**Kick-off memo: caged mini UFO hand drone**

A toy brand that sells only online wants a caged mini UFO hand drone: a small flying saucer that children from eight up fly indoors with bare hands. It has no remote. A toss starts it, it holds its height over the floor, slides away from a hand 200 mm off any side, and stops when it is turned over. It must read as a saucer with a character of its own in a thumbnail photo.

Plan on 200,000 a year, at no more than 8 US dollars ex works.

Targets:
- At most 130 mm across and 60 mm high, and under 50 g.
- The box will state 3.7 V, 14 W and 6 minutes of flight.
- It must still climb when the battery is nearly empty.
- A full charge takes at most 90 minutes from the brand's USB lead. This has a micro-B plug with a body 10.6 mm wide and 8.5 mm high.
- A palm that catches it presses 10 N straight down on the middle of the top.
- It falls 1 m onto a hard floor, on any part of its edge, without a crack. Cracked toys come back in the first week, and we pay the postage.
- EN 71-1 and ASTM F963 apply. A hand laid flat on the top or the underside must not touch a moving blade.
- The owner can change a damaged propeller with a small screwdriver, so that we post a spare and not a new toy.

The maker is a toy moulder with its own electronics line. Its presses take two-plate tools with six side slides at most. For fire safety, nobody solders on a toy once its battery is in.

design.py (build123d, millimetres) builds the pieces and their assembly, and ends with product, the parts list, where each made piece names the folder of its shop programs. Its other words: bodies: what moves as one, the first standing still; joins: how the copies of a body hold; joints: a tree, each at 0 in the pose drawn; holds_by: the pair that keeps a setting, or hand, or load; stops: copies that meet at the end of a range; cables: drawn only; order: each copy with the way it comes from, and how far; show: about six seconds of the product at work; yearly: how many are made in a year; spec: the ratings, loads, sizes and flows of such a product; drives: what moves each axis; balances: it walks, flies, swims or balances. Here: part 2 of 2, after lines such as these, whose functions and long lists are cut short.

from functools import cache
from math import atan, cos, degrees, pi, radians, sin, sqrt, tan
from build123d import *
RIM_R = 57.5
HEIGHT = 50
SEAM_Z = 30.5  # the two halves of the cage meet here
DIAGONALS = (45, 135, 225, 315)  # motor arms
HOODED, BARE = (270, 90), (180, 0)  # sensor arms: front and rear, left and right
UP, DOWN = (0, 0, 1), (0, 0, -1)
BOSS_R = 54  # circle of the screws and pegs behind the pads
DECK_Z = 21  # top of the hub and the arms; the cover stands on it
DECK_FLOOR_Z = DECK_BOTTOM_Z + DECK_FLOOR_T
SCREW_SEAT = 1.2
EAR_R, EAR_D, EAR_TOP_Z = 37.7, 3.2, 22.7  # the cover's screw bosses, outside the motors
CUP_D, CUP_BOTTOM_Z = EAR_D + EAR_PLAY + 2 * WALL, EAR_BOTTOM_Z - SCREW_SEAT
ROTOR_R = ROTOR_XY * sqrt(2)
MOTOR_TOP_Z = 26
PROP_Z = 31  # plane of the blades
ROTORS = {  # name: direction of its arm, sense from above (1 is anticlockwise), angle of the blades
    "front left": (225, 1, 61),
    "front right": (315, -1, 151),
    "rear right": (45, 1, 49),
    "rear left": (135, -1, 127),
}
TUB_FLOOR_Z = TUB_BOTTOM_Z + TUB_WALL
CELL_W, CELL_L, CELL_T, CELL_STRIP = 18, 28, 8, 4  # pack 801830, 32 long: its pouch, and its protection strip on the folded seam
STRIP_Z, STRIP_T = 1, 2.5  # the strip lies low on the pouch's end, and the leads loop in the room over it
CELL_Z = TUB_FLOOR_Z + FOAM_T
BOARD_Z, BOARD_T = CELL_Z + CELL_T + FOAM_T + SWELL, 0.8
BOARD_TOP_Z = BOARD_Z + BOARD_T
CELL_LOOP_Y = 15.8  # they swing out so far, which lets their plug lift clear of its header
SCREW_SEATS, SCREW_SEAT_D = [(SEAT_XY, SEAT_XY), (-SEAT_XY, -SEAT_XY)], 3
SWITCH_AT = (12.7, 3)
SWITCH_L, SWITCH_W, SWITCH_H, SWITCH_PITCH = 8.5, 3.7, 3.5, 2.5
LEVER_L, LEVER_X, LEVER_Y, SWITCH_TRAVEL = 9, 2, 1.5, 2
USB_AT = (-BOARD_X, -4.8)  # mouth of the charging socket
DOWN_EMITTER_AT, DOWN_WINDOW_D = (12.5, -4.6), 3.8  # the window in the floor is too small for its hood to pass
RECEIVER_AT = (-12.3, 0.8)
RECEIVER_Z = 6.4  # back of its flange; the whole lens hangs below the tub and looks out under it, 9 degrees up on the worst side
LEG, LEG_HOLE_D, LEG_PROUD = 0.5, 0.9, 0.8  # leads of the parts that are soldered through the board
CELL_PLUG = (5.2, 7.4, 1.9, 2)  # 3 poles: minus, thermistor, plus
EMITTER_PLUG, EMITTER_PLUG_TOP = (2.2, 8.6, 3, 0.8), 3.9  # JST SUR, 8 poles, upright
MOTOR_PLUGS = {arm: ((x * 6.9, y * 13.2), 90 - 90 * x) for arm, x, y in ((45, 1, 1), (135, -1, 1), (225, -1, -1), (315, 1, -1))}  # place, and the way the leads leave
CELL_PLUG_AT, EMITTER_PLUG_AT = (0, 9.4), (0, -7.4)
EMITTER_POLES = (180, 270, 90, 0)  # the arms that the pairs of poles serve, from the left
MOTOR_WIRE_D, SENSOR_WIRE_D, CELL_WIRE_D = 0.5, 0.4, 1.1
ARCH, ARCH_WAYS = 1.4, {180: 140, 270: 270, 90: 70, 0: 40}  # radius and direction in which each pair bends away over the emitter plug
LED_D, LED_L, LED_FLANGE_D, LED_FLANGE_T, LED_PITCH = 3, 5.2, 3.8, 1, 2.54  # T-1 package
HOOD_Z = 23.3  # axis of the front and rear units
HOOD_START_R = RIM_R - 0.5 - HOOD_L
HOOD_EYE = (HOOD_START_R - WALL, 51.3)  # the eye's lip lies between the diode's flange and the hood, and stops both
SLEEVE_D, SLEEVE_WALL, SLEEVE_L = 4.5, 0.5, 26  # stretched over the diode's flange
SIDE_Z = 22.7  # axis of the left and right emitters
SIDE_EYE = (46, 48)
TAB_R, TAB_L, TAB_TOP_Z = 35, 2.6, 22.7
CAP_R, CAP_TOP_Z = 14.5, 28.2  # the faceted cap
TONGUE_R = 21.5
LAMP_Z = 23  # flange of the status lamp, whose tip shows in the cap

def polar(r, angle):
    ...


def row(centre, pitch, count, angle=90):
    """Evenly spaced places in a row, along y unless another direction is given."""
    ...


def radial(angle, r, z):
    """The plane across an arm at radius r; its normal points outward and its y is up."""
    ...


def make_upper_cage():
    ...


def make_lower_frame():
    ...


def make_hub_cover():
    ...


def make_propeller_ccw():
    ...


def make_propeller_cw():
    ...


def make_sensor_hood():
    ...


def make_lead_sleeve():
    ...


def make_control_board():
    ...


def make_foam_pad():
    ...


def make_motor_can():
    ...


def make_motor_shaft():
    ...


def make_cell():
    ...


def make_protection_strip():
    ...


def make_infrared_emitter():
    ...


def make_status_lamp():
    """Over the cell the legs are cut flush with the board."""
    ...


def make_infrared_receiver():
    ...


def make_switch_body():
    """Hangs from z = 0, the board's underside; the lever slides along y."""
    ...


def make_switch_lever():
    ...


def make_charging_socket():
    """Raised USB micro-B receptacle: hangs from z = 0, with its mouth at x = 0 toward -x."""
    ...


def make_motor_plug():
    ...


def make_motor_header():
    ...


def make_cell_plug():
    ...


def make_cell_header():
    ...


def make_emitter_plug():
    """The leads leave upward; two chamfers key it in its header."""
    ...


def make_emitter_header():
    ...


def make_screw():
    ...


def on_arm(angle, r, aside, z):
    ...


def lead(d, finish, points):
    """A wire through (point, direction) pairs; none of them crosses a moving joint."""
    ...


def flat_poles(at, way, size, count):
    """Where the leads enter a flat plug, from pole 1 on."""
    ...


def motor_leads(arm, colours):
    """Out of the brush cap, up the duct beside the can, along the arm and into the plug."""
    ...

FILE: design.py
def emitter_lead(pole, colour):
    """From a leg of a rim emitter, through its sleeve or along its groove, and in an arch down into the plug."""
    arm, left = EMITTER_POLES[pole // 2], pole % 2 == 0
    side = 1 if left != (arm == 270) else -1
    inward = on_arm(arm, -1, 0, 0)
    if arm in HOODED:
        leg = HOOD_EYE[0] - LED_FLANGE_T - BOARD_T - LEG_PROUD
        way = [(leg, LED_PITCH / 2, HOOD_Z), (leg - 10, 0.4, HOOD_Z - 1.2), (TONGUE_R, 0.4, HOOD_Z - 1.3), (CAP_R, 0.4, HOOD_Z - 1.3)]
    else:
        leg = SIDE_EYE[0] - LED_FLANGE_T - BOARD_T - LEG_PROUD
        way = [(leg, LED_PITCH / 2, SIDE_Z), (TAB_R + 2, 0.3, DECK_Z), (TAB_R - 3, 0.3, DECK_FLOOR_Z + 0.45), (CAP_R, 0.3, DECK_FLOOR_Z + 0.45)]
    points = [(on_arm(arm, r, side * aside, z), inward) for r, aside, z in way]
    top = Vector(*row(EMITTER_PLUG_AT, EMITTER_PLUG[3], 8, 0)[pole], BOARD_TOP_Z + EMITTER_PLUG_TOP)
    if arm == 90:  # the rear pair passes beside the lamp
        points.append(((LED_FLANGE_D / 2 + top.X, 0, top.Z + ARCH), (0, -1, 0)))
    away = Vector(polar(1, ARCH_WAYS[arm]))
    return lead(SENSOR_WIRE_D, f"{colour} plastic", [*points, (top + (away + UP) * ARCH, -away), (top, DOWN)])


def cell_lead(pole, d, colour):
    """Rearward off the protection strip, up in a loop through the notch in the board, and forward into the plug."""
    root_z, loop_z = CELL_Z + STRIP_Z + STRIP_T + d / 2, pole.Z - (CELL_LOOP_Y - pole.Y)
    root = (pole.X, CELL_LOOP_Y - (loop_z - root_z), root_z)
    return lead(d, f"{colour} plastic", [(root, (0, 1, 0)), ((pole.X, CELL_LOOP_Y, loop_z), UP), (pole, (0, -1, 0))])


if __name__ == "__main__":
    rotors = list(ROTORS.values())
    assembly = Compound(children=[
        Location() * make_lower_frame(),  # Lower frame-1
        Location() * make_upper_cage(),  # Upper cage-1
        Location() * make_hub_cover(),  # Hub cover-1
        *[Location((*polar(ROTOR_R, arm), MOTOR_TOP_Z)) * make_motor_can() for arm, _, _ in rotors],  # Motor can
        *[Location((*polar(ROTOR_R, arm), MOTOR_TOP_Z)) * make_motor_shaft() for arm, _, _ in rotors],  # Motor shaft
        *[Location((*polar(ROTOR_R, arm), PROP_Z), (0, 0, a)) * make_propeller_ccw() for arm, sense, a in rotors if sense > 0],  # Propeller CCW
        *[Location((*polar(ROTOR_R, arm), PROP_Z), (0, 0, a)) * make_propeller_cw() for arm, sense, a in rotors if sense < 0],  # Propeller CW
        *[Location(radial(a, HOOD_START_R, HOOD_Z)) * make_sensor_hood() for a in HOODED],  # Sensor hood
        Location((*DOWN_EMITTER_AT, BOARD_Z - LED_FLANGE_T), (180, 0, 0)) * make_sensor_hood(),  # Sensor hood-3
        *[Location(radial(a, HOOD_EYE[0] - SLEEVE_L, HOOD_Z)) * make_lead_sleeve() for a in HOODED],  # Lead sleeve
        *[Location(radial(a, HOOD_EYE[0] - LED_FLANGE_T, HOOD_Z)) * Rotation(0, 0, 90) * make_infrared_emitter() for a in HOODED],  # Infrared emitter
        *[Location(radial(a, SIDE_EYE[0] - LED_FLANGE_T, SIDE_Z)) * Rotation(0, 0, 90) * make_infrared_emitter() for a in BARE],  # Infrared emitter
        Location((*DOWN_EMITTER_AT, BOARD_Z), (180, 0, 0)) * make_infrared_emitter(),  # Infrared emitter-5
        Location((*RECEIVER_AT, RECEIVER_Z), (180, 0, 90)) * make_infrared_receiver(),  # Infrared receiver-1
        Location((0, 0, BOARD_Z)) * make_control_board(),  # Control board-1
        Location((0, 0, LAMP_Z)) * make_status_lamp(),  # Status lamp-1
        *[Location((*MOTOR_PLUGS[arm][0], BOARD_TOP_Z), (0, 0, MOTOR_PLUGS[arm][1])) * make_motor_header() for arm, _, _ in rotors],  # Motor header
        *[Location((*MOTOR_PLUGS[arm][0], BOARD_TOP_Z), (0, 0, MOTOR_PLUGS[arm][1])) * make_motor_plug() for arm, _, _ in rotors],  # Motor plug
        Location((*EMITTER_PLUG_AT, BOARD_TOP_Z), (0, 0, 90)) * make_emitter_header(),  # Emitter header-1
        Location((*EMITTER_PLUG_AT, BOARD_TOP_Z), (0, 0, 90)) * make_emitter_plug(),  # Emitter plug-1
        Location((*CELL_PLUG_AT, BOARD_TOP_Z), (0, 0, 90)) * make_cell_header(),  # Cell header-1
        Location((*CELL_PLUG_AT, BOARD_TOP_Z), (0, 0, 90)) * make_cell_plug(),  # Cell plug-1
        Location((*SWITCH_AT, BOARD_Z)) * make_switch_body(),  # Switch body-1
        Location((*SWITCH_AT, BOARD_Z)) * make_switch_lever(),  # Switch lever-1
        Location((*USB_AT, BOARD_Z)) * make_charging_socket(),  # Charging socket-1
        Location((0, 0, CELL_Z)) * make_cell(),  # Cell-1
        Location((0, 0, CELL_Z)) * make_protection_strip(),  # Protection strip-1
        *[Location((0, -CELL_STRIP / 2, z)) * make_foam_pad() for z in (TUB_FLOOR_Z, CELL_Z + CELL_T)],  # Foam pad
        *[Location((*polar(EAR_R, a), CUP_BOTTOM_Z), (180, 0, 0)) * make_screw() for a in DIAGONALS],  # Screw
        *[Location((*polar(BOSS_R, a), SEAM_Z - SCREW_SEAT), (180, 0, 0)) * make_screw() for a in DIAGONALS],  # Screw
        *[Location((*at, BOARD_TOP_Z)) * make_screw() for at in SCREW_SEATS],  # Screw
    ])

RED = "#e8202a paint"
MOTOR = "coreless motor 7 x 16, shaft 0.8, 3.7 V, 63000 rpm, 5 A stalled"  # one name for the clockwise and the anticlockwise version
CELL = "lithium polymer pouch cell 801830, 3.7 V, 350 mAh, 25 C, with protection board, 10k NTC thermistor and three leads"
SWITCH = "slide switch SPDT, 8.5 x 3.7, 2 mm travel, lever 9, 0.5 A"
CONNECTORS = {  # name, and the grams of header and plug
    "Motor": ("JST ACH connector pair, 2 poles, 1.2 pitch, 2.5 A", 0.03, 0.02),
    "Emitter": ("JST SUR connector pair, 8 poles, 0.8 pitch, upright, 0.5 A", 0.06, 0.05),
    "Cell": ("battery connector pair, 3 poles, 2 pitch, keyed, top entry, 7.5 A", 0.08, 0.07),
}
MATED = [("Motor", k) for k in range(1, 5)] + [("Emitter", 1), ("Cell", 1)]
PROPELLERS = ["Propeller CCW-1", "Propeller CW-1", "Propeller CCW-2", "Propeller CW-2"]  # in the order of ROTORS
SPINS = {name: sense for name, (_, sense, _) in ROTORS.items()}

product = {
    "name": "Caged mini UFO hand drone",
    "yearly": 200000,
    "pieces": {
        "Lower frame": {"folder": "lower_frame", "material": "ABS", "finish": RED},
        "Upper cage": {"folder": "upper_cage", "material": "ABS", "finish": RED},
        "Hub cover": {"folder": "hub_cover", "material": "ABS", "finish": RED},
        "Propeller CCW": {"folder": "propeller_ccw", "material": "PP", "finish": "black plastic"},
        "Propeller CW": {"folder": "propeller_cw", "material": "PP", "finish": "black plastic"},
        "Sensor hood": {"folder": "sensor_hood", "material": "ABS", "finish": "black plastic"},
        "Lead sleeve": {"folder": "lead_sleeve", "material": "TPE", "finish": "black rubber"},
        "Control board": {"folder": "control_board", "material": "FR4", "finish": "green plastic"},
        "Foam pad": {"folder": "foam_pad", "material": "foam", "finish": "black foam"},
        "Motor can": {"bought": MOTOR, "material": "steel, nickel plated", "finish": "nickel", "grams": 2.6},
        "Motor shaft": {"bought": MOTOR, "material": "stainless steel", "finish": "steel", "grams": 0.09},
        "Cell": {"bought": CELL, "material": "foil pouch, lithium polymer", "finish": "silver foil", "grams": 8.6},
        "Protection strip": {"bought": CELL, "material": "circuit board under polyimide tape", "finish": "yellow tape", "grams": 0.5},
        "Infrared emitter": {"bought": "infrared LED, 3 mm, 940 nm, 1.4 V 100 mA", "material": "epoxy", "finish": "clear", "grams": 0.1},
        "Infrared receiver": {"bought": "infrared receiver module, 3 mm round head, 38 kHz, 2.7 to 5.5 V, 3 leads", "material": "epoxy", "finish": "black plastic", "grams": 0.15},
        "Status lamp": {"bought": "green LED, 3 mm, 2.1 V 10 mA", "material": "epoxy", "finish": "clear", "grams": 0.12},
        **{f"{kind} {half}": {"bought": name, "material": "polyamide, tinned contacts", "finish": "white plastic", "grams": weight}
           for kind, (name, *grams) in CONNECTORS.items() for half, weight in zip(("header", "plug"), grams)},
        "Switch body": {"bought": SWITCH, "material": "zinc steel", "finish": "zinc steel", "grams": 0.24},
        "Switch lever": {"bought": SWITCH, "material": "pom", "finish": "black plastic", "grams": 0.05},
        "Charging socket": {"bought": "USB micro-B receptacle, right angle, flat mouth, raised 3.1, 5 V 1.8 A", "material": "stainless steel", "finish": "steel", "grams": 0.35},
        "Screw": {"bought": "TAPPING 1.4x5"},
    },
    "bodies": {
        "frame": ["Lower frame-1"],
        **{f"{name} rotor": [f"Motor shaft-{k}", PROPELLERS[k - 1]] for k, name in enumerate(ROTORS, 1)},
        "switch lever": ["Switch lever-1"],
    },
    "joins": [
        *[[f"Motor can-{k}", "Lower frame-1", "press"] for k in range(1, 5)],
        *[[f"Motor shaft-{k}", name, "press"] for k, name in enumerate(PROPELLERS, 1)],
        *[[f"Infrared emitter-{k}", f"Lead sleeve-{k}", "press"] for k in (1, 2)],
        *[[f"Infrared emitter-{k}", "Lower frame-1", "glue"] for k in range(1, 5)],
        *[[f"Sensor hood-{k}", part, "glue"] for k in (1, 2) for part in (f"Infrared emitter-{k}", "Lower frame-1")],
        ["Sensor hood-3", "Infrared emitter-5", "glue"],
        *[[part, "Control board-1", "solder"] for part in ("Infrared emitter-5", "Infrared receiver-1", "Status lamp-1", "Switch body-1", "Charging socket-1")],
        *[[f"{kind} header-{k}", "Control board-1", "solder"] for kind, k in MATED],  # each plug latches in the header that it is bought with
        ["Protection strip-1", "Cell-1", "glue"],
        ["Foam pad-1", "Lower frame-1", "glue"],  # self-adhesive on both faces; the upper pad keeps its top liner
        *[[f"Foam pad-{k}", "Cell-1", "glue"] for k in (1, 2)],
    ],
    "joints": [
        *[{"name": name, "type": "hinge", "on": "frame", "moves": f"{name} rotor", "at": [*polar(ROTOR_R, arm), MOTOR_TOP_Z], "axis": [0, 0, 1]} for name, (arm, _, _) in ROTORS.items()],
        {"name": "power switch", "type": "slide", "on": "frame", "moves": "switch lever", "at": [*SWITCH_AT, BOARD_Z - SWITCH_H], "axis": [0, 1, 0],
         "range": [0, SWITCH_TRAVEL], "holds_by": ["Switch lever-1", "Switch body-1"]},
    ],
    "stops": [{"joint": "power switch", "at": end, "between": ["Switch lever-1", "Switch body-1"]} for end in (0, SWITCH_TRAVEL)],
    # Direct drive, 0.55 mN m an ampere and 0.73 ohm: 63000 rpm free, 2.6 mN m stalled. The estimates take 46 g, 0.09 ohm for cell,
    # protection and leads, and 16 % of the thrust lost to cage and arms. Hover: 31500 rpm, 0.66 mN m and 1.34 A each; the 1.3 W lost
    # in a motor bring its vented can to about 73 C. Full thrust: 1.4 times the weight on a full cell, 1.26 at 3.8 V and 1.16 at 3.6 V.
    "drives": [{"joint": name, "by": [f"Motor can-{k}", f"Motor shaft-{k}"], "rated": 0.00065, "peak": 0.0026, "speed": 378000, "brake": False} for k, name in enumerate(ROTORS, 1)],
    "balances": True,
    # Supply rails
    #   VBAT, 3.7 V, 4.4 A in hover and 6.4 to 7.3 A at full thrust: by the cell's plug to J1 from its protection strip, which is the
    #     fuse (7.5 A). The current returns through the shunt R2.
    #   VSW, the same: from VBAT through the master MOSFET Q5 to motors and emitters, on a plane of the board.
    #   +3V0, 20 mA: from VBAT through the slide switch SW1 and the regulator U3 to controller, gyroscope and receiver.
    #     No motor current passes the switch.
    #   VBUS, 5 V, 0.3 A: from the USB socket J2 to the charger U4, which fills the cell in about 80 minutes, and only while the
    #     thermistor on the cell's third lead reads 4 to 44 C. The status lamp burns until the cell is full.
    # Loads and inputs
    #   Motors 1 to 4, up to 1.8 A each (5 A stalled), at J4 to J7: plus on VSW, minus on the MOSFETs Q1 to Q4; red and blue leads
    #     for the clockwise ones, white and black for the others. No brakes and no encoders: the gyroscope U2 closes the loop.
    #   Rim emitters 1 to 4, 70 mA, at J3, on two leads each: pulsed in turn by the controller U1 through Q6 to Q9.
    #   The floor emitter (Q10), the receiver and the status lamp are soldered into the board.
    #   Stop: SW1 off opens Q5, which cuts the motors' supply whatever U1 or Q1 to Q4 do.
    #   U1 reads the shunt, the cell's voltage and VBUS. The soft start, and the stops on a jam (2.5 A more than the throttle asks),
    #     on inversion, on a low cell and on the cable, are the work of its firmware, which is no part of this design
    "cables": [
        *[wire for arm, sense, _ in ROTORS.values() for wire in motor_leads(arm, ("white", "black") if sense > 0 else ("red", "blue"))],
        *[emitter_lead(pole, colour) for pole, colour in enumerate(("red", "black") * 4)],
        *map(cell_lead, flat_poles(CELL_PLUG_AT, 90, CELL_PLUG, 3), (CELL_WIRE_D, MOTOR_WIRE_D, CELL_WIRE_D), ("black", "white", "red")),
    ],
    # Motors, cell and the four rim emitters come with their leads and plugs on; nothing is soldered once the cell is in.
    "order": [
        {"put": ["Lower frame-1"]},
        {"put": ["Foam pad-1"], "from": UP, "travel": 20},
        {"put": ["Cell-1", "Protection strip-1"], "from": UP, "travel": 25},
        {"put": ["Foam pad-2"], "from": UP, "travel": 20},
        {"group": "electronics", "steps": [
            {"put": ["Control board-1"]},
            {"put": [f"{kind} header-{k}" for kind, k in MATED], "from": UP, "travel": 8},
            {"put": ["Charging socket-1", "Infrared receiver-1", "Infrared emitter-5"], "from": DOWN, "travel": 8},
            {"put": ["Switch body-1", "Switch lever-1"], "from": DOWN, "travel": 8},
            {"put": ["Status lamp-1"], "from": UP, "travel": 8},
            {"put": ["Sensor hood-3"], "from": DOWN, "travel": 12}]},
        {"put": ["@electronics"], "from": UP, "travel": 32},
        {"put": ["Screw-9", "Screw-10"], "from": UP, "travel": 18},
        *[step for k, arm in enumerate(HOODED, 1) for step in (
            {"group": f"rim unit {k}", "steps": [
                {"put": [f"Infrared emitter-{k}"]},
                {"put": [f"Lead sleeve-{k}"], "from": [*polar(-1, arm), 0], "travel": 6}]},
            {"put": [f"@rim unit {k}"], "path": [[*polar(-4.4, arm), 0], [0, 0, 15]]},
            {"put": [f"Sensor hood-{k}"], "from": [*polar(1, arm), 0], "travel": 12})],
        *[{"put": [f"Infrared emitter-{k}"], "path": [[*polar(-4.4, arm), 0], [0, 0, 15]]} for k, arm in enumerate(BARE, 3)],
        *[{"put": [f"Motor can-{k}", f"Motor shaft-{k}"], "from": UP, "travel": 22} for k in range(1, 5)],
        *[{"put": [f"{kind} plug-{k}"], "from": UP, "travel": 14} for kind, k in MATED],  # the cell's goes in last
        {"put": ["Hub cover-1"], "from": UP, "travel": 20},
        {"put": [f"Screw-{k}" for k in range(1, 5)], "from": DOWN, "travel": 22},
        {"put": PROPELLERS, "from": UP, "travel": 10},
        {"put": ["Upper cage-1"], "from": UP, "travel": 25},
        {"put": [f"Screw-{k}" for k in range(5, 9)], "from": DOWN, "travel": 30},
    ],
    "show": [
        {"move": {"power switch": SWITCH_TRAVEL}, "seconds": 0.5},
        {"light": True, "seconds": 0.5},
        {"move": {name: 720 * sense for name, sense in SPINS.items()}, "seconds": 1.2},
        {"move": {name: 2160 * sense for name, sense in SPINS.items()}, "seconds": 1.4, "steady": True},
        {"move": {name: (3960 if "front" in name else 3240) * sense for name, sense in SPINS.items()}, "seconds": 1.2, "steady": True},
        {"move": {name: ((3960 if "front" in name else 3240) + (1800 if sense > 0 else 1080)) * sense for name, sense in SPINS.items()}, "seconds": 1.2, "steady": True},
    ],
    "spec": {"size": [2 * RIM_R, 2 * RIM_R, HEIGHT], "grams": 40, "volts": 3.7, "watts": 14, "run_hours": 0.1,
             "loads": [{"on": "Upper cage-1", "newtons": 10, "way": DOWN, "at": [0, 0, HEIGHT]}]},  # a palm that catches it
}
